Sports clubs, schools and companies need a trophy cup to hand to a winner. It is lifted for a photograph and then stands on a shelf for years. The product is a gold-coloured, two-handled cup with a stem and a loose lid, on a square black base. It should pass for solid metal at arm's length and ring when the bowl is tapped. Nobody drinks from it, so it need not hold water.

The winner raises it by the stem or by both handles. People twist the bowl against the base, pull the lid off to look inside, and knock the shelf. The handles should stay square to the front of the base. With the lid on and the cup standing, no fastening may show, and the cup must not scratch polished wood. It lives indoors, sometimes in unheated halls, and nothing may work loose there.

The maker is a medium-sized trophy and giftware works. In its own shops or close by it has woodworking, moulding, pressing, engraving, casting, turning, spinning, welding and finishing, and it has ordinary suppliers of sheet, stone, timber, resins, textiles and standard hardware.

| Target or limit | Value |
|---|---|
| Yearly volume | 5,000 |
| Height with lid | 320 to 400 mm |
| Width over the handles | at most 200 mm |
| Footprint | within 100 × 100 mm |
| Mass | at most 750 g |
| Returns upright from a tilt, any direction | at least 15° |
| Upward pull on each handle, both at once, no lasting bend | 20 N |
| Handles square to the base under a 2 N·m twist | within 5° |
| Force to lift the lid, one hand, any way round | under 1 N |
| Room temperature, nothing loose | 0 to 35 °C |

---

**A tall cup on a small foot**

The hard part is balance. The bowl, handles and lid all sit high, the footprint is at most 100 mm, and I have only 750 g to spend. I set the height near the middle of the range, at 360 mm: plinth 60.5, bell-shaped foot 34.5, stem and capital 62, bowl 120, lid 41.5 and finial 40.5 mm, plus 1 mm of felt showing below the plinth.

The bowl is 108 mm over its rim. The width limit leaves 46 mm beside it on each side. The handles reach 35.5 mm out from the wall, which gives about 175 mm overall.

The plinth's foot is 90.5 mm square, and the cup stands on a pad 86 mm wide. I estimate the finished cup at 645 g with its centre of gravity 118 mm up. It then tips at atan(43/118) = 20°. With a hollow, unweighted plinth the mass is 415 g, the centre rises to about 169 mm and the angle falls to 14°, which misses the target. So the plinth needs weight, and 230 g does it.

A steel plate 86 mm square and 4 mm thick would weigh about the same and sit lower, but it has to be held so that it never rattles. Plaster poured into the upturned plinth takes the shape of the hollow and needs no fixing. The price is drying: 195 g of powder in 150 g of water must lose about 115 g before I close the base, which I expect to take some three days.

**Holding the column together and square**

I could screw each piece to the next. But on a 1 mm pitch, 5° of turn is 0.014 mm of height, so the handles would stop anywhere. Cement would hold the angle, but it needs a jig for every joint and can't be undone. I choose one M6 rod, 160 mm long, from the bowl's floor to a well in the plinth. Keys set the angle and the rod only squeezes.

The mouldings are ABS, which creeps and shrinks more than steel. The nut is tightened to 400 N, and I estimate that the column gives 0.28 mm. With a plain nut, creep that doubles this squeeze and 25 K of cooling (137 mm × 25 × 78 × 10⁻⁶ = 0.27 mm) would leave almost no force. A disc spring under the washer adds 0.45 mm of travel. Taking the spring as linear, after the same creep and cooling (0.73 − 0.27)/(0.45 + 0.56) × 400 ≈ 180 N remain. At 35 °C, before any creep, the force rises to about 460 N.

Each joint has four keys. Their play adds up to about 2.5° from square: 0.3° at the plinth, 0.5° under the stem, 0.7° at the capital and 1.0° at the bowl. The bowl's floor is too thin for slots, so four pips on the capital, 4 mm across and 0.5 mm high, enter holes in it. They stay below the 0.6 mm sheet, so the washer clamps the floor and not the pips. If friction gives no help, 2 N·m puts 2000/(4 × 8.5) = 59 N on each pip, or 29 MPa over 4 × 0.5 mm.

**The plinth's deck**

The foot presses on the deck in a ring about 33 mm from the axis, while the rod's washer pushes up within 11 mm. A flat deck 2.2 mm thick would bend like a plate, with a moment near 57 N·mm per mm: 6 × 57/2.2² ≈ 70 MPa, beyond what ABS stands. I sink the deck in a steep funnel under the foot, so the force runs down its wall to the well. The well also keeps plaster off the nut. It is 25 mm wide, for the 22 mm washer and a socket.

**The bowl**

It must ring, so it is steel, 0.6 mm thick. Its wall measures about 345 cm² and weighs 162 g. A 1 mm sheet adds 108 g and takes the cup to 753 g, over the limit, with the extra weight high up.

Deep drawing would take a blank of about 210 mm down to a 31 mm floor, a ratio of 6.8. At about 2 for the first draw and 1.3 for each redraw, that means some six sets of tools. Spinning needs one stepped mandrel, which suits 5,000 a year. In return the profile must open steadily toward the mouth, with rounded corners. The edge is rolled to 2.5 mm, so it isn't sharp and gives the lid a seat. The bowl is then drilled in a jig, buffed and plated.

**Handles that carry the cup**

Each handle is a 3 mm scroll with a post at the top and a peg at the tail, 54 mm lower. Twenty newtons upward at the outermost point tries to pull the tail off the wall with 13 to 18 N, depending on which fastening takes the shear. So the tail gets a nut and not just a locating pin. An M3 peg tightened to 330 N sees 330/5 = 66 MPa, too much for ABS, so the handle is die-cast zinc, plated. A thread-forming M2.5 screw holds the post. Screw and nut lie inside the bowl, under the lid.

**Ornament without thick plastic**

The bell foot, stem, capital, lid and finial are ABS, moulded and then metallised. Moulding gives lobes, flutes and leaves at no extra work per piece, but it wants even walls.

- The capital is separate from the stem. Moulded as one, the 34 mm ring would be 6 mm thick around the stem's bore.
- The finial is two hollow halves, solvent-welded round a nut. In one piece, cored through its slim neck, it would be about 8 mm thick.
- Moulding gates leave nibs up to 0.5 mm high. Where they face another piece, on the stem's top and under the finial, I sink pockets or a groove to clear them.

The lid rests by its own weight. Its skirt has 0.5 mm of clearance all round in the mouth, so it goes on at any angle.

The plinth is black ABS from a polished mould. A 1.5 mm ABS sheet, die-cut, closes it, and a 2 mm felt pad is stuck below. The rod, nuts, washers, springs and screws are standard bought parts.

**Order of assembly**

Pour and dry the plaster, then cement the cover in. Weld the finial round its nut, metallise it and screw it on from under the lid. Fit both handles to the bare bowl. Jam the cap nut on the rod, add a washer and pass the rod through the bowl's floor. Thread on capital, stem, bell foot and plinth, turning each until its keys drop in. Add washer, disc spring and locking nut, and turn the nut three quarters of a turn past contact. Stick on the felt and put the lid on.

**Check against the brief**

- Volume: the processes suit 5,000 a year; tooling isn't costed.
- Height: met, 360 mm against 320 to 400 mm.
- Width: met, about 175 mm against 200 mm.
- Footprint: met, 90.5 mm square within 100 mm.
- Mass: met by calculation, about 645 g against 750 g.
- Tilt: about 20° across the flats, the worst direction; to be tested.
- Handle pull: the fastenings are lightly loaded, and 40 N on the pair stays below the 180 N clamp. I estimate that a handle yields near 200 N. The stress in the bowl's 0.6 mm wall at post and peg still has to be worked out; to be tested.
- Squareness: 2.5° of play, with 29 MPa on the pips if all four share. The column's elastic twist comes on top and has yet to be calculated; to be tested.
- Lid: met, only its own weight of about 0.3 N against 1 N.
- Temperature: 180 N left at 0 °C and 460 N at 35 °C; the creep is to be tested, and with it whether the small screws and nuts of the handles and finial stay tight.
- Fastenings out of sight: met with the lid on.
- Polished wood: only felt touches the shelf.
- Ring: to be tested with the handles fitted.
- Look of solid metal: not shown yet. The lacquered aluminium on the ABS and the lacquered brass plate on the bowl and handles must be matched on samples.

The handles are weak sideways. I estimate that 20 N across the leaf puts some 270 MPa into the bowl's wall at the post, and a hard knock will dent it. That stays open: before release the post needs a wider foot on the wall, and a larger washer inside to match. The handle fastenings need an angled tool through the mouth. The bell foot's lobes, the stem's base and the plinth's lower corners reach 3.7 to 3.9 mm, so I'll watch them for sink marks and raise the packing pressure if the first mouldings show any. The bowl isn't watertight.

design.py (build123d, millimetres) builds the pieces and their assembly, and ends with product, the parts list, where each made piece names the folder of its shop programs. Its other words: bodies: what moves as one, the first standing still; joins: how the copies of a body hold; joints: a tree, each at 0 in the pose drawn; loose: taken away before the rest moves; order: each copy with the way it comes from, and how far; show: about six seconds of the product at work; in_place: wound, tied or threaded where it sits; yearly: how many are made in a year; spec: the ratings, loads, sizes and flows of such a product.

FILE: design.py
"""Lidded trophy cup: a spun bowl with die-cast handles, and metallised mouldings, clamped on a weighted plinth by one rod."""
from functools import cache
from itertools import pairwise
from math import radians, sqrt, tan

from build123d import *


# A section is a list of corners: (r, z), or (r, z, radius) where the corner is rounded.
DRAFT, RIB_DRAFT = 1.5, 0.5
SLOPE = tan(radians(DRAFT))
GATE_ROOM = 0.8  # keeps a gate's nib, up to 0.5 high, off the next piece

# Fasteners
ROD_D, ROD_LENGTH, NUT_AF = 6, 160, 10
ROD_HOLE = 6.6  # ISO 273 clearance for M6
CAP_NUT = dict(hex_h=4.8, crown_d=9.5, height=12, edge=4.5, depth=7.2)  # DIN 1587 M6
LOCK_NUT = dict(hex_h=5.2, crown_d=9.4, height=7, edge=1, depth=7)  # ISO 7040 M6
WASHER_D, WASHER_T = 22, 2  # ISO 7094 M6
DISC_BORE, DISC_D, DISC_T, DISC_FREE, DISC_H = 6.2, 18, 0.6, 1.2, 0.75  # 400 N as fitted; follows the ABS as it creeps or cools
M3_WAVE = dict(bore=3.2, d=7, thickness=0.5)  # DIN 137 M3, drawn pressed flat
M3, M3_HOLE, M3_NUT_AF, M3_NUT_H = 3, 3.4, 5.5, 2.4  # ISO 273 and ISO 4032 M3
FINIAL_SCREW = dict(d=M3, length=16, head_d=5.6, head_h=2.4, tip_d=2.3, tip=0.4, lobes=4)  # ISO 7045
HANDLE_SCREW = dict(d=2.5, length=6, head_d=5, head_h=2.1, tip_d=1.9, tip=0.9, lobes=6)  # DIN 7500, forms a thread without play
HANDLE_WASHER = dict(bore=2.7, d=6, thickness=0.5)  # ISO 7089 M2.5

# Spigots and keys between the pieces of the column
SPIGOT_T, SPIGOT_H, SPIGOT_PLAY = 1.5, 2, 0.3
KEYS, KEY_W, KEY_PLAY, STEM_SLOT_H = 4, 1.4, 0.3, 2.5
KEY_OUT, KEY_H = 2.5, 15  # a key stands out from the inside wall and runs up until it meets it
PIP_D, PIP_H, PIP_CIRCLE, PIP_HOLE = 4, 0.5, 8.5, 4.3  # key the bowl's floor, under the washer

# Plinth
PLINTH_H = 60.5
FOOT_W, FOOT_H, FOOT_CORNER = 90.5, 15, 2
LEDGE_W, LEDGE_H, LEDGE_EDGE = 88.5, 17, 1.5
BLOCK_W, BLOCK_CORNER, DECK_EDGE = 75, 1.5, 1
CHAMFER, STOP_Z, STOP_H = 5, 23, 6
PLINTH_WALL, ROOM_CORNER, RIB_T = 2.2, 1, 1.2
DECK_UNDER = PLINTH_H - PLINTH_WALL
LEDGE_UNDER = LEDGE_H - PLINTH_WALL
REBATE_W, REBATE_H = 88, 2.5  # for the cover
WELL_R, WELL_H, WELL_SEAT_T = 12.5, 20, 3  # takes the washer and a 10 mm socket, and keeps the plaster off them
WELL = [(WELL_R + 0.2, REBATE_H), (WELL_R, WELL_H, 0.8)]
# Under the bell foot the deck sinks in a funnel, which carries the rim's thrust down to the well
FUNNEL_OUT = [(14.3, REBATE_H), (14.5, WELL_H, 5), (30.5, DECK_UNDER, 1), (32, DECK_UNDER), (32, PLINTH_H)]
FUNNEL_IN = [(13.5, WELL_H + WELL_SEAT_T, 2), (29, PLINTH_H, 2), (30.5, PLINTH_H), (30.5, PLINTH_H + SPIGOT_H)]

# Cover and pad: the cover lies sunk in the plinth's rim, and the cup stands on the pad
COVER_T, COVER_PLAY = 1.5, 0.3
COVER_W = REBATE_W - 2 * COVER_PLAY
PAD_W, PAD_T, PAD_CORNER, PAD_HOLE = 86, 2, 3, 56

# Bell foot
BELL_H = 34.5
BELL = [(34.5, 0), (34, 5.5, 1), (32.5, 6), (32.5, 8, 1), (31, 8.5), (30, 25, 30), (28, BELL_H, 4)]
LOBES, LOBE_R, LOBE_CIRCLE, LOBE_Z = 24, 8, 25, 16
BELL_WALL, BELL_BORE_R = 3, 32.5  # the wall stays thick down to the lobes, to feed them
BELL_RIBS, HUB_R, HUB_Z = 16, 10, 23.5  # the hub ties the ribs together
BELL_HUB = [(HUB_R - 0.7, BELL_H - BELL_WALL, 0.5), (HUB_R - 0.5, HUB_Z), (HUB_R + 0.5, HUB_Z), (HUB_R + 0.7, BELL_H - BELL_WALL, 0.5)]
BELL_ROOM = [(25.5, BELL_H - BELL_WALL, 1.5), (27.5, 22, 10), (29.2, 17.5, 6), (29.5, 6.5, 1), (32.3, 4, 1), (BELL_BORE_R, 0)]

# Stem
STEM_BASE = [(20.5, 0), (20.5, 1.5), (21.5, 2, 0.5), (21.5, 4), (23, 4.5, 0.5), (23, 5.5, 0.3)]
FLUTE_PITCH, FLUTE_LAND, FLUTE_DEPTH = 30, 10, 0.8  # degrees, degrees, mm
WAIST_Z = 31
FLUTE_ROWS = [(22.5, 5.5), (18.5, 11.5), (15.5, 17.5), (13.5, 23.5), (12.5, WAIST_Z), (13, 37.5), (14, 43)]
STEM_TURN = FLUTE_PITCH / 2
STEM_H, STEM_TOP_R, STEM_BORE_R, WAIST_BORE, WAIST_LAND = 52, 13.5, 18.5, 19.5, 1
STEM_GATE_R, DIMPLE_D, DIMPLE_DEPTH = 12, 4, 0.3
STEM_GATE = Vector(STEM_GATE_R, 0, STEM_H).rotate(Axis.Z, FLUTE_PITCH)  # sunk between two key slots
STEM_NECK = [(12.5, 43), (12.5, 45.5), (STEM_TOP_R, 46), (STEM_TOP_R, STEM_H, 0.3)]
STEM_ROOM = [(10.8, STEM_H), (10.5, 41, 10), (WAIST_BORE / 2, WAIST_Z), (WAIST_BORE / 2, WAIST_Z - WAIST_LAND),
             (11, 20, 25), (18.3, 7, 3), (STEM_BORE_R, 0)]

# Capital: z = 0 is the middle of its ring
CAPITAL_H = 12
CAPITAL = [(17, -4, 3.8), (17, 4, 3.8), (12, 4), (11.8, CAPITAL_H, 0.5)]
BEADS, BEAD_CIRCLE, BEAD = 32, 11.5, [(1.6, 3.5), (1.5, 8, 1.4)]
CAPITAL_WALL, CAPITAL_SEAT, CAPITAL_PLAY = 2.5, 2, 0.2
NIB_POCKET_D = 2.6  # in the seat over the stem's gate, one for each way that the keys go in
CAPITAL_ROOM = [(9.5, CAPITAL_H - CAPITAL_WALL, 1), (10, CAPITAL_SEAT, 0.5),
                (STEM_TOP_R + CAPITAL_PLAY, CAPITAL_SEAT, 0.3), (STEM_TOP_R + SPIGOT_PLAY, -4)]

# Bowl: its inside, from the floor up
SHEET = 0.6
BOWL_H, MOUTH_R, RIM_D, RIM_ANGLE = 120, 51.5, 2.5, 270
BOWL = [(15.5, 0, 2), (16, 5.5, 1), (20.5, 6, 2), (21, 11.5, 1), (24.5, 12, 2), (25, 17.5, 1), (28.5, 18, 2), (29, 24, 1),
        (33, 24.5, 2.5), (35, 46.5, 1), (36.5, 46.7, 0.7), (36.5, 49.5, 1),  # lower tier and band
        (38, 49.7, 0.7), (42, 79.5, 1), (43.5, 79.7, 0.7), (43.5, 82.5, 1),  # middle tier and band
        (45.5, 82.7, 1.5), (MOUTH_R, 103, 15), (MOUTH_R, BOWL_H - SHEET - RIM_D / 2)]
HANDLE_ANGLES, POST_Z = (0, 180), 108
PEG_Z = 54
HANDLE_HOLES = {POST_Z: 2.9, PEG_Z: M3_HOLE}  # ISO 273 clearances for M2.5 and M3

# Handle: (outward, upward) from the root of its post
HANDLE_AT = Vector(MOUTH_R + SHEET, 0, POST_Z)
HANDLE_T, HANDLE_EDGE, HANDLE_CORNER = 3, 0.5, 0.6
HANDLE_OUTLINE = [
    (Polyline, [(4, -3.5), (4, 1.5), (6.5, 2), (7.5, 3), (9, 3.5), (9.5, 5), (11, 6), (11.5, 7.5), (13, 9.5), (14.5, 9)]),
    (Spline, [(15.5, 13), (17, 16), (20, 18.5), (22.5, 21), (24, 25), (25, 26.5)]),  # spur
    (Spline, [(26, 24), (26, 19.5)]),
    (Spline, [(29, 18), (32, 16.5), (35, 12), (35.5, 4), (32, -9.5), (25.5, -18), (17.5, -26), (13.5, -32.5)]),  # back
    (Polyline, [(11.5, -30)]),
    (Spline, [(5.5, -35), (-0.5, -41), (-6.5, -50), (-8.5, -56.5)]),  # tail
    (Spline, [(-6, -58), (-6, -61.5), (-9.5, -63), (-12.5, -59.5), (-12, -52), (-9, -45), (1, -32), (9, -25)]),
    (Polyline, [(10.5, -22.5), (12, -21.5), (10.5, -20), (11, -18), (13, -15.5), (15.5, -15), (14.5, -13.5),  # leaf
                (15.5, -12), (13.5, -11.5), (11, -8.5), (14, -6), (15.5, -7), (16.5, -5.5), (19.5, -5), (20.5, -3.5),
                (22, -4), (23, -3), (25, -3), (26, 0)]),
    (Spline, [(29, 2), (30.5, 5.5), (30, 10), (27.5, 13), (24.5, 14), (21.5, 13), (20, 9.5)]),  # scroll
    (Spline, [(22, 8.5), (23, 5.5), (21.5, 3), (18.5, 2.5), (15, 4.5)]),
    (Spline, [(12.5, 1.5), (9, -1), (6, -4)]),
]
VEIN_W, VEIN_DEPTH, TAIL_RIB_W = 0.7, 0.2, 1
VEINS = [
    [(25, 18.5), (23, 16.5), (20.5, 15), (17.5, 9.5), (19.5, 8)], [(25.5, 17.5), (27.5, 16), (29.5, 15), (33, 9), (30, 1)],
    [(14, 8), (14, 7), (14.5, 5.5)], [(12.5, 6.5), (11, 4.5), (11.5, 2.5)], [(8, 0.5), (9, 2), (10, 3)],
    [(27, -1), (31, 0), (34, 3)], [(26, -3), (29.5, -2.5), (32, -1.5)], [(21.5, -5), (26.5, -6), (32, -4)],
    [(17.5, -6.5), (20.5, -7.5), (24.5, -8)], [(14.5, -8), (18.5, -9.5), (22, -9.5)], [(13, -9), (14.5, -10), (16.5, -10.5)],
    [(18, -12.5), (20.5, -11.5), (22.5, -10.5)], [(21, -12.5), (25, -10.5), (28, -7.5)], [(16.5, -13.5), (23, -13.5), (28, -10)],
    [(12.5, -18), (16, -17), (20, -15.5)], [(12, -19.5), (14.5, -19), (17, -18)], [(13, -21), (18.5, -18.5), (22, -15.5)],
    [(11.5, -23.5), (13.5, -22), (16, -21)], [(20.5, -18.5), (23, -17), (25, -16.5)], [(12, -27), (13, -26), (14, -25.5)],
    [(11, -25.5), (12.5, -24), (14, -23.5)], [(16.5, -11.5), (17.5, -11), (18.5, -9.5)],
    [(22.5, 19), (23.5, 19.5), (25, 19.5)], [(19.5, 16), (21, 17), (22.5, 16.5)], [(17.5, 14.5), (18.5, 15), (20, 15)],
]
TAIL_RIB = [(10, -27.5), (1, -35.5), (-6.5, -45), (-10.5, -59), (-7.5, -59.5)]
POST_D, POST_LENGTH, POST_END = 5, 7, 2
HORN_AT, HORN_LEAN, HORN = (4, 0, -0.5), 8, [(2, 0), (1.8, -4.5, 8), (0.6, -8, 0.6)]
PILOT_D, PILOT_DEPTH, PILOT_SINK = 2.25, 6, 2.7  # DIN 7500 core hole for M2.5
PEG_D, PEG_PITCH, PEG_LENGTH, PEG_THREAD, PEG_POINT = M3, 0.5, 6, 5, 0.5  # threaded M3 for a nut inside the bowl
PEG_SHOULDER_D, PEG_SHOULDER_H = 5, 1.5  # a little wider than the tail, to spread its load on the wall
PEG = [(PEG_D / 2 - PEG_POINT, -PEG_LENGTH), (PEG_D / 2, PEG_POINT - PEG_LENGTH), (PEG_D / 2, 0, 0.2),
       (PEG_SHOULDER_D / 2, 0), (PEG_SHOULDER_D / 2, PEG_SHOULDER_H, 1)]

# Lid: z = 0 is the face that rests on the rim
LID_H, COLLAR_R = 41.5, 9
DOME = [(44, 3.5), (38, 13, 22), (25.5, 17.5)]
LID = [(53.5, 0), (53.5, 1.5, 1), (48.5, 1.5), (48.5, 3.5, 1.5), *DOME, (25.5, 19, 0.5), (24.5, 19), (17, 25, 16),
       (14, 37.5, 0.3), (13.5, 37.5), (13.5, 39, 0.8), (12.5, 39), (12.5, 40, 0.8), (11, 40), (11, LID_H, 1), (COLLAR_R, LID_H)]
LID_WALL, LID_PLAY, SKIRT_H, SKIRT_T = 2, 0.5, 4, 1.5
SKIRT_R = MOUTH_R - LID_PLAY
SEAT_DIP = 0.1  # draft under the finial's collar
NIB_CIRCLE, NIB_GROOVE_W = 5.5, 3  # groove for the gates of the finial
LID_SEAT_T = 2.5  # thicker than the wall, so that the melt passes under the groove
LID_ROOM = [(NIB_CIRCLE + NIB_GROOVE_W / 2, LID_H - LID_SEAT_T), (9.5, LID_H - LID_WALL, 1), (12.5, 36, 2), (15, 24.5, 17),
            (23.5, 17.5), (24, 16), (37, 11.5, 20), (43, 1.8, 1), (47, 1.8, 0.5), (47, 0, 0.8)]
RELIEFS, RELIEF_TURN, RELIEF_LOW, RELIEF_HIGH = 3, 48, 0.4, 0.9
# The ornament in plan: (outward, across)
LEAF, LEAF_TIP = [(41.5, 0), (39, 12.5), (29.5, 23.5), (33.5, 11), (36.5, 0)], 0.6
MIDRIB, MIDRIB_W = [(39.5, 4), (36.5, 12), (31.5, 20.5)], 0.8
LEAF_VEINS, LEAF_VEIN_LENGTH, LEAF_VEIN_ANGLE = (0.2, 0.4, 0.6, 0.8), 4, 45
FAN_ROOT, FAN, PETALS = (41, 0), 80, 5
PETAL = [(-1, 1), (-14.5, 3, 2.3), (-14.5, -3, 2.3), (-1, -1)]
PETAL_HOLLOW = [(-1, 0, 0.3), (-13.5, 1.5, 1.2), (-13.5, -1.5, 1.2)]
BERRY_AT, BERRY_R = (41, 0, 6), 2.2

# Finial
FINIAL_TURN = 45
NECK = [(COLLAR_R, 0), (COLLAR_R, 5.5, 1), (7.5, 6), (5, 10, 5), (5.5, 13)]
CONE = [(4, 13), (10, 17, 6.5), (8, 32, 20), (0.5, 40.5)]  # under the scales
SCALES, SCALE_STEP, SCALE_APEX = 8, 0.4, 37.5
SCALE_ROWS = [(10, 16), (11.5, 21), (10, 25.5), (8.5, 29.5), (7, 32.5), (5, 35.5)]  # where the scales meet
NUT_Z, NUT_PLAY = 7, 0.2  # pocket for the M3 nut
FINIAL_ROOM = [(M3_HOLE / 2, -1), (M3_HOLE / 2, 1.5), (7, 1.7, 0.5), (7, 4, 0.5), (M3_HOLE / 2, 5.5), (M3_HOLE / 2, 8),
               (2.3, 8), (2.3, 10.5), (3.5, 11.5), (3.5, 14, 1), (9, 18, 4), (7, 29.5, 20), (1, 37)]
COLLAR_RIB_PITCH = 5  # two ribs carry the screw's pull through the collar
PIN_X, PIN_Z, PIN_D, PIN_H, PIN_TAPER, PIN_PLAY, SOCKET_H = 10, 19.5, 1.2, 1.2, 5, 0.05, 1.4

# Heights in the stack
PLINTH_Z = PAD_T + COVER_T - REBATE_H
BELL_Z = PLINTH_Z + PLINTH_H
STEM_Z = BELL_Z + BELL_H
CAPITAL_Z = STEM_Z + STEM_H - CAPITAL_SEAT
BOWL_Z = CAPITAL_Z + CAPITAL_H + SHEET
LID_Z = BOWL_Z - SHEET + BOWL_H
FINIAL_Z = LID_Z + LID_H
DISC_Z = PLINTH_Z + WELL_H - WASHER_T - DISC_H


def rounded(corners, close=False):
    """The line through the corners of a section."""
    radii = [c[2] if len(c) > 2 else 0 for c in corners]
    with BuildLine() as line:
        FilletPolyline([c[:2] for c in corners], radius=radii if close else radii[1:-1], close=close)
    return line.wire()


def section(corners):
    """The upright face between these corners and the axis, ready to revolve."""
    with BuildSketch(Plane.XZ) as sketch:
        make_face(rounded([(0, corners[0][1]), *corners, (0, corners[-1][1])], close=True).edges())
    return sketch.sketch


def grown(corners, out, up=0):
    """A section that stands proud of another, for a relief on it."""
    return section([(r + out, z + up, *radius) for r, z, *radius in corners]).rotate(Axis.Z, 100)


def arcs(points):
    """A smooth chain of arcs through these points."""
    with BuildLine() as line:
        arc = ThreePointArc(points[:3])
        for point in points[3:]:
            arc = TangentArc(arc @ 1, point, tangent=arc % 1)
    return line.wire()


def square(width, corner, z=0):
    with BuildSketch(Plane.XY.offset(z)) as sketch:
        RectangleRounded(width, width, corner)
    return sketch.sketch


def keys(bore_r, z=0, play=0):
    """The keys inside a bore; with play, the slots that take them."""
    with BuildPart() as bars:
        with BuildSketch(Plane.XY.offset(z + KEY_PLAY - play)), PolarLocations(bore_r, KEYS):
            Rectangle(2 * (KEY_OUT + play), KEY_W + play)
        extrude(amount=KEY_H, taper=-RIB_DRAFT)
    return bars.part


def spigot(bore_r, z):
    """A slotted ring that centres the bore above it and takes its keys."""
    with BuildPart() as ring:
        with BuildSketch(Plane.XZ), Locations((bore_r - SPIGOT_PLAY, z)):
            Trapezoid(SPIGOT_T, SPIGOT_H, 90 - 2 * DRAFT, align=(Align.MAX, Align.MIN))
        revolve()
        add(keys(bore_r, z, KEY_PLAY), mode=Mode.SUBTRACT)
    return ring.part


@cache
def plinth_room():
    inside = BLOCK_W - 2 * PLINTH_WALL
    with BuildPart() as room:
        extrude(square(FOOT_W - 2 * PLINTH_WALL, ROOM_CORNER), LEDGE_UNDER, taper=DRAFT)
        fillet(room.edges().group_by(Axis.Z)[-1], ROOM_CORNER)
        extrude(square(inside, ROOM_CORNER, LEDGE_UNDER), STOP_Z - ROOM_CORNER - LEDGE_UNDER, taper=DRAFT)
        with BuildSketch(Plane.XY.offset(LEDGE_UNDER)):
            chamfer(Rectangle(inside, inside).vertices(), CHAMFER - PLINTH_WALL * (2 - sqrt(2)))
        extrude(amount=DECK_UNDER - LEDGE_UNDER, taper=DRAFT)
        fillet(room.edges().group_by(Axis.Z)[-1], ROOM_CORNER)
    return room.part


def block_corner(z):
    """How far the block's sharp corner would lie from the axis."""
    return (BLOCK_W / 2 - (z - LEDGE_H) * SLOPE) * sqrt(2)


def make_plinth():
    with BuildPart() as plinth:
        # Block with stopped chamfers
        extrude(square(BLOCK_W, BLOCK_CORNER, LEDGE_H), PLINTH_H - LEDGE_H, taper=DRAFT)
        top, low = [(block_corner(z) - CHAMFER / sqrt(2), z) for z in (PLINTH_H, STOP_Z + STOP_H)]
        with BuildSketch(*[Plane.XZ.rotated((0, 0, angle)) for angle in range(45, 360, 90)]):
            with BuildLine():
                flat = Line(top, low)
                stop = TangentArc(low, (block_corner(STOP_Z), STOP_Z), tangent=flat % 1)
                Polyline(stop @ 1, (block_corner(STOP_Z), PLINTH_H), top)
            make_face()
        extrude(amount=CHAMFER, both=True, mode=Mode.SUBTRACT)
        fillet(plinth.edges().group_by(Axis.Z)[-1], DECK_EDGE)
        # Stepped foot
        extrude(square(LEDGE_W, FOOT_CORNER, FOOT_H), LEDGE_H - FOOT_H, taper=DRAFT)
        fillet(plinth.faces().filter_by(Plane.XY).sort_by(Axis.Z)[1].outer_wire().edges(), LEDGE_EDGE)
        extrude(square(FOOT_W, FOOT_CORNER), FOOT_H, taper=DRAFT)
        # Hollow, with a rebate for the cover, the funnel, the nut's well and a spigot for the bell foot
        add(plinth_room(), mode=Mode.SUBTRACT)
        extrude(square(REBATE_W, ROOM_CORNER), REBATE_H, taper=DRAFT, mode=Mode.SUBTRACT)
        revolve(section(FUNNEL_OUT))
        revolve(section(FUNNEL_IN), mode=Mode.SUBTRACT)
        revolve(section(WELL), mode=Mode.SUBTRACT)
        add(spigot(BELL_BORE_R, PLINTH_H))
        Hole(ROD_HOLE / 2)
    return plinth.part


def make_ballast():  # plaster, poured into the open plinth and struck off level with the rebate
    with BuildPart() as ballast:
        add(plinth_room())
        split(bisect_by=Plane.XY.offset(REBATE_H))
        revolve(section(FUNNEL_OUT), mode=Mode.SUBTRACT)
    return ballast.part


def make_cover():  # shuts the dry plaster in
    with BuildPart() as cover:
        extrude(square(COVER_W, ROOM_CORNER), COVER_T)
        Hole(WELL_R)
    return cover.part


def make_pad():
    with BuildPart() as pad:
        extrude(square(PAD_W, PAD_CORNER), PAD_T)
        Hole(PAD_HOLE / 2)
    return pad.part


def make_bell_foot():
    with BuildPart() as bell:
        revolve(section(BELL))
        with Locations((0, 0, LOBE_Z)), PolarLocations(LOBE_CIRCLE, LOBES, 180 / LOBES):
            Sphere(LOBE_R, arc_size3=90, rotation=(0, 0, -45), align=None)
        with BuildPart(mode=Mode.SUBTRACT):  # hollow, with keys, and ribs that take the stem's thrust
            revolve(section(BELL_HUB + BELL_ROOM))
            with BuildSketch(Plane.YX.offset(BELL_WALL - BELL_H)), PolarLocations(LOBE_CIRCLE, BELL_RIBS):
                Rectangle(2 * (LOBE_CIRCLE - HUB_R), RIB_T)
            extrude(amount=BELL_H - BELL_WALL - HUB_Z, taper=RIB_DRAFT, mode=Mode.SUBTRACT)
            add(keys(BELL_BORE_R), mode=Mode.SUBTRACT)
        add(spigot(STEM_BORE_R, BELL_H))
        Hole(ROD_HOLE / 2)
    return bell.part


def make_stem():
    with BuildPart() as stem:
        for r, z in FLUTE_ROWS:
            with BuildSketch(Plane.XY.offset(z)):
                with BuildLine():
                    for angle in range(FLUTE_PITCH // 2, 360, FLUTE_PITCH):
                        land = CenterArc((0, 0), r, angle - FLUTE_LAND / 2, FLUTE_LAND)
                        floor = Vector(r - FLUTE_DEPTH, 0).rotate(Axis.Z, angle + FLUTE_PITCH / 2)
                        ThreePointArc(land @ 1, floor, (land @ 0).rotate(Axis.Z, FLUTE_PITCH))
                make_face()
        loft()
        revolve(section(STEM_BASE))
        revolve(section(STEM_NECK))
        with BuildPart(mode=Mode.SUBTRACT):  # hollow, with keys below and slots above
            revolve(section(STEM_ROOM))
            add(keys(STEM_BORE_R), rotation=(0, 0, -STEM_TURN), mode=Mode.SUBTRACT)
        add(keys(STEM_TOP_R, STEM_H - STEM_SLOT_H, KEY_PLAY), rotation=(0, 0, -STEM_TURN), mode=Mode.SUBTRACT)
        with Locations(STEM_GATE):
            Hole(DIMPLE_D / 2, DIMPLE_DEPTH)
    return stem.part

def make_capital():  # a piece of its own, so that its ring can be cored out
    with BuildPart() as capital:
        revolve(section(CAPITAL))
        bead = revolve(section(BEAD), mode=Mode.PRIVATE)
        with PolarLocations(-BEAD_CIRCLE, BEADS, 180 / BEADS):
            add(bead)
        with BuildPart(mode=Mode.SUBTRACT):  # hollow, with keys
            revolve(section(CAPITAL_ROOM))
            add(keys(STEM_TOP_R, CAPITAL_SEAT - STEM_SLOT_H), mode=Mode.SUBTRACT)
        with BuildSketch(Plane.XY.offset(CAPITAL_SEAT)), PolarLocations(STEM_GATE_R, KEYS, STEM_TURN + FLUTE_PITCH):
            Circle(NIB_POCKET_D / 2)
        extrude(amount=GATE_ROOM - DIMPLE_DEPTH, taper=DRAFT, mode=Mode.SUBTRACT)
        with BuildSketch(Plane.XY.offset(CAPITAL_H)), PolarLocations(PIP_CIRCLE, KEYS):
            Circle(PIP_D / 2)
        extrude(amount=PIP_H, taper=RIB_DRAFT)
        Hole(ROD_HOLE / 2)
    return capital.part


def bowl_lines():
    """The inside of the wall, and its run round the rolled rim."""
    with BuildLine():
        wall = rounded([(ROD_HOLE / 2, 0), *BOWL])
        rim = JernArc(wall @ 1, wall % 1, RIM_D / 2, -RIM_ANGLE)
    return wall, rim


def bowl_seat(z):
    """The plane that touches the outside of the bowl's wall at this height."""
    low, high = next((Vector(a[0], 0, a[1]), Vector(b[0], 0, b[1])) for a, b in pairwise(BOWL) if a[1] < z < b[1])
    up = (high - low).normalized()
    return Plane(low + up * ((z - low.Z) / up.Z), x_dir=(0, 1, 0), z_dir=(up.Z, 0, -up.X)).offset(SHEET)


def make_bowl():
    with BuildPart() as bowl:
        with BuildSketch(Plane.XZ):
            for line in bowl_lines():
                with BuildLine():
                    offset(line, SHEET, side=Side.RIGHT)
                make_face()
        revolve()
        for z, d in HANDLE_HOLES.items():
            with Locations([Rot(0, 0, a) * bowl_seat(z).location for a in HANDLE_ANGLES]):
                Hole(d / 2, 2 * SHEET)
        with PolarLocations(PIP_CIRCLE, KEYS):
            Hole(PIP_HOLE / 2)
    return bowl.part


def peg_seat():
    return Plane(Pos(-HANDLE_AT) * bowl_seat(PEG_Z).location)


def make_handle():
    with BuildPart() as handle:
        with BuildSketch(Plane.XZ):
            with BuildLine():
                start = HANDLE_OUTLINE[-1][1][-1]
                for curve, points in HANDLE_OUTLINE:
                    curve(start, *points)
                    start = points[-1]
            fillet(make_face().vertices(), HANDLE_CORNER)
        extrude(amount=HANDLE_T / 2, both=True)
        fillet(handle.faces().filter_by(Plane.XZ).edges(), HANDLE_EDGE)
        # Veins in both faces
        with BuildSketch(Plane.XZ.offset(HANDLE_T / 2), Plane.XZ.offset(-HANDLE_T / 2)):
            SlotArc(arcs(TAIL_RIB), TAIL_RIB_W + 2 * VEIN_W)
            SlotArc(arcs(TAIL_RIB), TAIL_RIB_W, mode=Mode.SUBTRACT)
            for points in VEINS:
                SlotArc(arcs(points), VEIN_W)
        extrude(amount=VEIN_DEPTH, both=True, mode=Mode.SUBTRACT)
        # Post, horn and peg
        post = [(POST_D / 2, 0), (POST_D / 2, POST_LENGTH, POST_END)]
        for place, corners in ((Plane.YZ.location, post), (Pos(HORN_AT) * Rot(0, -HORN_LEAN, 0), HORN), (peg_seat().location, PEG)):
            revolve(place * section(corners), Axis(place))
        with Locations(Plane.ZY):
            CounterSinkHole(PILOT_D / 2, PILOT_SINK / 2, PILOT_DEPTH, 90)
    return handle.part


def fan(petal):
    with BuildSketch() as sketch, Locations(FAN_ROOT), PolarLocations(0, PETALS, -FAN / 2, FAN, endpoint=True):
        add(Face(rounded(petal, close=True)))
    return sketch.sketch


def ornament():
    """In plan: a fan of petals between two leaves, and the hollows and veins in them."""
    with BuildSketch() as outline:
        with BuildLine():
            ThreePointArc(LEAF[:3])
            ThreePointArc(LEAF[2:])
            mirror(about=Plane.XZ)
        fillet(make_face().vertices().group_by(Axis.X)[0], LEAF_TIP)
        add(fan(PETAL))
    with BuildSketch() as grooves:
        midrib = arcs(MIDRIB)
        SlotArc(midrib, MIDRIB_W)
        for t in LEAF_VEINS:
            for angle in (-LEAF_VEIN_ANGLE, LEAF_VEIN_ANGLE):
                middle = midrib @ t + (midrib % t).rotate(Axis.Z, angle) * LEAF_VEIN_LENGTH / 2
                SlotCenterPoint(middle, midrib @ t, VEIN_W)
        mirror(about=Plane.XZ)
        add(fan(PETAL_HOLLOW))
    return outline.sketch, grooves.sketch


def make_lid():
    lean = SKIRT_H * SLOPE
    around = PolarLocations(0, RELIEFS, RELIEF_TURN)
    outlines, grooves = (Sketch(around * plan) for plan in ornament())
    with BuildPart() as lid:
        revolve(section([(SKIRT_R - lean, -SKIRT_H, LID_PLAY), (SKIRT_R, 0), *LID, (M3_HOLE / 2, LID_H - SEAT_DIP)]))
        with BuildPart():
            extrude(outlines, LID_H)
            revolve(grown(DOME, RELIEF_HIGH, RELIEF_HIGH), mode=Mode.INTERSECT)
            with BuildPart(mode=Mode.SUBTRACT):
                extrude(grooves, LID_H)
                revolve(grown(DOME, RELIEF_LOW, RELIEF_LOW), mode=Mode.SUBTRACT)
        with around, Locations(BERRY_AT):
            Sphere(BERRY_R, rotation=(90, 0, 180))
        revolve(section([*LID_ROOM, (SKIRT_R - SKIRT_T, 0), (SKIRT_R - SKIRT_T + lean, -SKIRT_H)]), mode=Mode.SUBTRACT)
        with BuildSketch(Plane.XY.offset(LID_H)):
            Circle(NIB_CIRCLE + NIB_GROOVE_W / 2)
            Circle(NIB_CIRCLE - NIB_GROOVE_W / 2, mode=Mode.SUBTRACT)
        extrude(amount=-GATE_ROOM, mode=Mode.SUBTRACT)
        Hole(M3_HOLE / 2)
    return lid.part


def star_pyramid(row):
    """Its ridges pass through the points of one row of scales, its valleys through the notches between them."""
    reach = [r * SCALE_APEX / (SCALE_APEX - z) for r, z in SCALE_ROWS[row:row + 2]]
    quarter = [Vector(reach[(k + row + 1) % 2], 0).rotate(Axis.Z, k * 180 / SCALES) for k in range(SCALES // 2 + 1)]
    # Beside the joint the notches are filled, so that every flank has draft
    drawn = [Vector(max(a.X, b.X + (b.Y - a.Y) * SLOPE), a.Y) for a, b in pairwise(quarter)]
    star = [*drawn, quarter[-1], *[Vector(-point.X, point.Y) for point in drawn[:0:-1]]]
    star += [-point for point in star]
    sides = [(a, b, (0, 0, SCALE_APEX)) for a, b in pairwise([*star, star[0]])]
    return Solid(Shell([Face(Wire.make_polygon(points)) for points in (star[::-1], *sides)]))


def make_finial_half():  # two are cemented together round a nut
    with BuildPart() as finial:
        revolve(section([(M3_HOLE / 2, -SEAT_DIP), *NECK]))
        revolve(grown(CONE, 0))
        rows = len(SCALE_ROWS) - 1
        for row in range(rows):  # each row of scales laps over the next
            with BuildPart():
                revolve(grown(CONE, (rows - row) * SCALE_STEP))
                add(star_pyramid(row), mode=Mode.INTERSECT)
        # Hollow, with ribs in the collar, a pocket for the nut, a pin and a socket
        with BuildPart(mode=Mode.SUBTRACT):
            revolve(section(FINIAL_ROOM))
            with BuildSketch(Plane.XZ.offset(COLLAR_R)), GridLocations(COLLAR_RIB_PITCH, 0, 2, 1):
                Rectangle(RIB_T, 2 * NUT_Z)
            extrude(amount=-2 * COLLAR_R, taper=RIB_DRAFT, mode=Mode.SUBTRACT)
        with BuildSketch(Plane.XY.offset(NUT_Z)):
            RegularPolygon((M3_NUT_AF + NUT_PLAY) / 2, 6, major_radius=False)
        extrude(amount=M3_NUT_H + NUT_PLAY, mode=Mode.SUBTRACT)
        split(bisect_by=Plane.XZ)
        with BuildSketch(Plane.XZ), Locations((PIN_X, PIN_Z)):
            Circle((PIN_D - PIN_PLAY) / 2)
        extrude(amount=-PIN_H, taper=PIN_TAPER)
        with BuildSketch(Plane.XZ), Locations((-PIN_X, PIN_Z)):
            Circle(PIN_D / 2)
        extrude(amount=SOCKET_H, taper=PIN_TAPER, mode=Mode.SUBTRACT)
    return finial.part


def make_rod():
    with BuildPart() as rod:
        Cylinder(ROD_D / 2, ROD_LENGTH, align=(Align.CENTER, Align.CENTER, Align.MAX))
    return rod.part


def make_washer(bore, d, thickness):
    with BuildPart() as washer:
        with BuildSketch():
            Circle(d / 2)
        extrude(amount=thickness)
        Hole(bore / 2)
    return washer.part


def make_nut(d, across, height):
    with BuildPart() as nut:
        with BuildSketch():
            RegularPolygon(across / 2, 6, major_radius=False)
        extrude(amount=height)
        Hole(d / 2)
    return nut.part


def make_crowned_nut(hex_h, crown_d, height, edge, depth):
    with BuildPart() as nut:
        add(make_nut(ROD_D, NUT_AF, hex_h))
        revolve(section([(crown_d / 2, hex_h), (crown_d / 2, height, edge)]))
        Hole(ROD_D / 2, depth)
    return nut.part


def make_disc_spring():
    with BuildPart() as spring:
        with BuildSketch(Plane.XZ):
            Polygon((DISC_BORE / 2, 0), (DISC_D / 2, DISC_H - DISC_T), (DISC_D / 2, DISC_H), (DISC_BORE / 2, DISC_T), align=None)
        revolve()
    return spring.part


def make_screw(d, length, head_d, head_h, tip_d, tip, lobes):
    shank = [(tip_d / 2, -length), (d / 2, tip - length), (d / 2, 0)]
    with BuildPart() as screw:
        revolve(section([*shank, (head_d / 2, 0), (head_d / 2, head_h, head_h / 2)]))
        with BuildSketch(Plane.XY.offset(head_h)), PolarLocations(d / 4, lobes):  # cross or six-lobe recess
            Rectangle(d / 2, d / 5)
        extrude(amount=-head_h / 2, mode=Mode.SUBTRACT)
    return screw.part


def inside_bowl(z, width):
    """Where a flat washer of this width lies against the hollow wall."""
    seat = bowl_seat(z).reverse().offset(SHEET)
    return seat.offset(width ** 2 / (8 * seat.origin.X)).location


if __name__ == "__main__":
    handle, finial_half, washer = make_handle(), make_finial_half(), make_washer(ROD_HOLE, WASHER_D, WASHER_T)
    handle_screw, handle_washer = make_screw(**HANDLE_SCREW), make_washer(**HANDLE_WASHER)
    m3_nut, m3_wave = make_nut(M3, M3_NUT_AF, M3_NUT_H), make_washer(**M3_WAVE)
    sides = [Pos(0, 0, BOWL_Z) * Rot(0, 0, a) for a in HANDLE_ANGLES]
    at_post, at_peg = inside_bowl(POST_Z, HANDLE_WASHER["d"]), inside_bowl(PEG_Z, M3_WAVE["d"])
    finial = Pos(0, 0, FINIAL_Z) * Rot(0, 0, FINIAL_TURN)
    under_lid = Pos(0, 0, FINIAL_Z - LID_SEAT_T - M3_WAVE["thickness"])
    assembly = Compound(children=[
        Pos(0, 0, PLINTH_Z) * make_plinth(),  # Plinth-1
        Pos(0, 0, PAD_T) * make_cover(),  # Cover-1
        Pos(0, 0, PLINTH_Z) * make_ballast(),  # Ballast-1
        Pos(0, 0, 0) * make_pad(),  # Pad-1
        Pos(0, 0, BELL_Z) * make_bell_foot(),  # Bell foot-1
        Pos(0, 0, STEM_Z) * Rot(0, 0, STEM_TURN) * make_stem(),  # Stem-1
        Pos(0, 0, CAPITAL_Z) * make_capital(),  # Capital-1
        Pos(0, 0, BOWL_Z) * make_bowl(),  # Bowl-1
        *[side * Pos(HANDLE_AT) * handle for side in sides],  # Handle
        *[side * at_post * handle_washer for side in sides],  # Handle washer
        *[side * at_post * Pos(0, 0, HANDLE_WASHER["thickness"]) * handle_screw for side in sides],  # Handle screw
        *[side * at_peg * m3_wave for side in sides],  # Peg washer
        *[side * at_peg * Pos(0, 0, M3_WAVE["thickness"]) * m3_nut for side in sides],  # Peg nut
        Pos(0, 0, BOWL_Z + WASHER_T + CAP_NUT["depth"]) * make_rod(),  # Rod-1
        Pos(0, 0, BOWL_Z + WASHER_T) * make_crowned_nut(**CAP_NUT),  # Cap nut-1
        *[Pos(0, 0, z) * washer for z in (BOWL_Z, DISC_Z + DISC_H)],  # Washer
        Pos(0, 0, DISC_Z) * make_disc_spring(),  # Spring washer-1
        Pos(0, 0, DISC_Z) * Rot(180, 0, 0) * make_crowned_nut(**LOCK_NUT),  # Nut-1
        Pos(0, 0, LID_Z) * make_lid(),  # Lid-1
        *[finial * Rot(0, 0, a) * finial_half for a in (0, 180)],  # Finial half
        finial * Pos(0, 0, NUT_Z) * m3_nut,  # Finial nut-1
        under_lid * m3_wave,  # Finial washer-1
        under_lid * Rot(180, 0, 0) * make_screw(**FINIAL_SCREW),  # Finial screw-1
    ])

UP, DOWN = [0, 0, 1], [0, 0, -1]
product = {
    "name": "Lidded trophy cup, 36 cm",
    "yearly": 5000,
    "pieces": {  # "gold" is tinted lacquer over aluminium on ABS, and lacquered brass plate on metal
        "Plinth": {"folder": "plinth", "material": "ABS", "finish": "black plastic"},
        "Cover": {"folder": "cover", "material": "ABS", "finish": "black plastic"},
        "Pad": {"folder": "pad", "material": "felt", "finish": "black felt"},
        "Bell foot": {"folder": "bell_foot", "material": "ABS", "finish": "gold"},
        "Stem": {"folder": "stem", "material": "ABS", "finish": "gold"},
        "Capital": {"folder": "capital", "material": "ABS", "finish": "gold"},
        "Bowl": {"folder": "bowl", "material": "steel DC01", "finish": "gold"},
        "Handle": {"folder": "handle", "material": "zinc", "finish": "gold"},  # alloy ZP0410
        "Lid": {"folder": "lid", "material": "ABS", "finish": "gold"},
        "Finial half": {"folder": "finial_half", "material": "ABS", "finish": "gold"},
        # The ballast is bought as powder, takes its shape from the plinth and is weighed dry
        "Ballast": {"bought": "casting plaster, 195 g in 150 g of water, poured", "material": "gypsum plaster", "finish": "white", "grams": 230},
        "Rod": {"bought": f"ROD M6x{ROD_LENGTH}"},
        "Cap nut": {"bought": "DIN1587 M6"},
        "Nut": {"bought": "ISO7040 M6"},
        "Washer": {"bought": "extra large washer ISO 7094 M6", "material": "steel", "finish": "zinc steel", "grams": 5.4},
        "Spring washer": {"bought": f"disc spring {DISC_D} x {DISC_BORE} x {DISC_T}, free height {DISC_FREE}", "material": "spring steel",
                          "finish": "blackened steel", "grams": 1.1},
        "Handle washer": {"bought": "ISO7089 M2.5"},
        "Handle screw": {"bought": "thread-forming screw DIN 7500 C M2.5x6, Torx T8", "material": "steel", "finish": "zinc steel", "grams": 0.5,
                         "threads": [{"male": True, "d": HANDLE_SCREW["d"], "pitch": -0.45, "from": [0, 0, 0], "to": [0, 0, -HANDLE_SCREW["length"]]}]},
        "Peg washer": {"bought": "DIN137 M3", "finish": "zinc steel"},
        "Peg nut": {"bought": "ISO4032 M3"},
        "Finial screw": {"bought": "ISO7045 M3x16"},
        "Finial washer": {"bought": "DIN137 M3"},
        "Finial nut": {"bought": "ISO4032 M3"},
    },
    "bodies": {"cup": ["Plinth-1"], "lid": ["Lid-1", "Finial half-1", "Finial half-2", "Finial nut-1", "Finial washer-1", "Finial screw-1"]},
    "joins": [["Cover-1", "Plinth-1", "glue"],  # cemented in the rebate and on the well's mouth
              ["Pad-1", "Cover-1", "glue"],  # self-adhesive
              ["Finial half-1", "Finial half-2", "glue"]],  # solvent-welded and dressed before metallising
    # The lid has no upper stop: it comes right off, and turns all round
    "joints": [{"name": "lid", "type": "turn-slide", "on": "cup", "moves": "lid", "at": [0, 0, LID_Z], "axis": UP, "range": [0, 70], "loose": True}],
    "order": [
        {"group": "base", "steps": [
            {"put": ["Plinth-1"]},
            {"put": ["Ballast-1"], "in_place": "poured"},  # upside down and open; dried at 45 C until its weight is steady
            {"put": ["Cover-1"], "from": DOWN, "travel": 20}]},
        {"group": "lid", "steps": [
            {"put": ["Finial half-1"]},
            {"put": ["Finial nut-1"], "from": Vector(0, 1).rotate(Axis.Z, FINIAL_TURN), "travel": 20},
            {"put": ["Finial half-2"], "from": Vector(0, 1).rotate(Axis.Z, FINIAL_TURN), "travel": 20},
            {"put": ["Lid-1"], "from": DOWN, "travel": 20},
            {"put": ["Finial washer-1"], "from": DOWN, "travel": 70},
            {"put": ["Finial screw-1"], "from": DOWN, "travel": 70}]},  # 0.1 N m
        {"group": "rod", "steps": [
            {"put": ["Rod-1"]},
            {"put": ["Cap nut-1"], "from": UP, "travel": 20},  # jammed on the rod's end at 4 N m
            {"put": ["Washer-1"], "from": DOWN, "travel": ROD_LENGTH}]},
        {"put": ["Bowl-1"]},
        *[{"put": [f"{piece}-{n}"], "from": (way * bowl_seat(z).z_dir).rotate(Axis.Z, a), "travel": 20}
          for n, a in enumerate(HANDLE_ANGLES, 1)  # screw 0.3 N m, nut 0.2 N m, by a small ratchet whose lever stands out of the mouth
          for piece, z, way in (("Handle", PEG_Z, 1), ("Handle washer", POST_Z, -1), ("Handle screw", POST_Z, -1),
                                ("Peg washer", PEG_Z, -1), ("Peg nut", PEG_Z, -1))],
        {"put": ["@rod"], "from": UP, "travel": ROD_LENGTH + BOWL_H},
        *[{"put": [copy], "from": DOWN, "travel": ROD_LENGTH} for copy in ("Capital-1", "Stem-1", "Bell foot-1", "@base")],
        # The nut goes three quarters of a turn past touching the spring
        *[{"put": [copy], "from": DOWN, "travel": 30} for copy in ("Washer-2", "Spring washer-1", "Nut-1", "Pad-1")],
        {"put": ["@lid"], "from": UP, "travel": 40},
    ],
    "show": [{"move": {"lid.slide": 60}, "seconds": 1.5}, {"move": {"lid.turn": 120}, "seconds": 1.5},
             {"move": {"lid.turn": 0}, "seconds": 1.5}, {"move": {"lid.slide": 0}, "seconds": 1.5}],
    "spec": {"size": [None, None, 360], "grams": 645, "loads": [{"on": copy, "newtons": 20, "way": UP} for copy in ("Handle-1", "Handle-2")]},
}
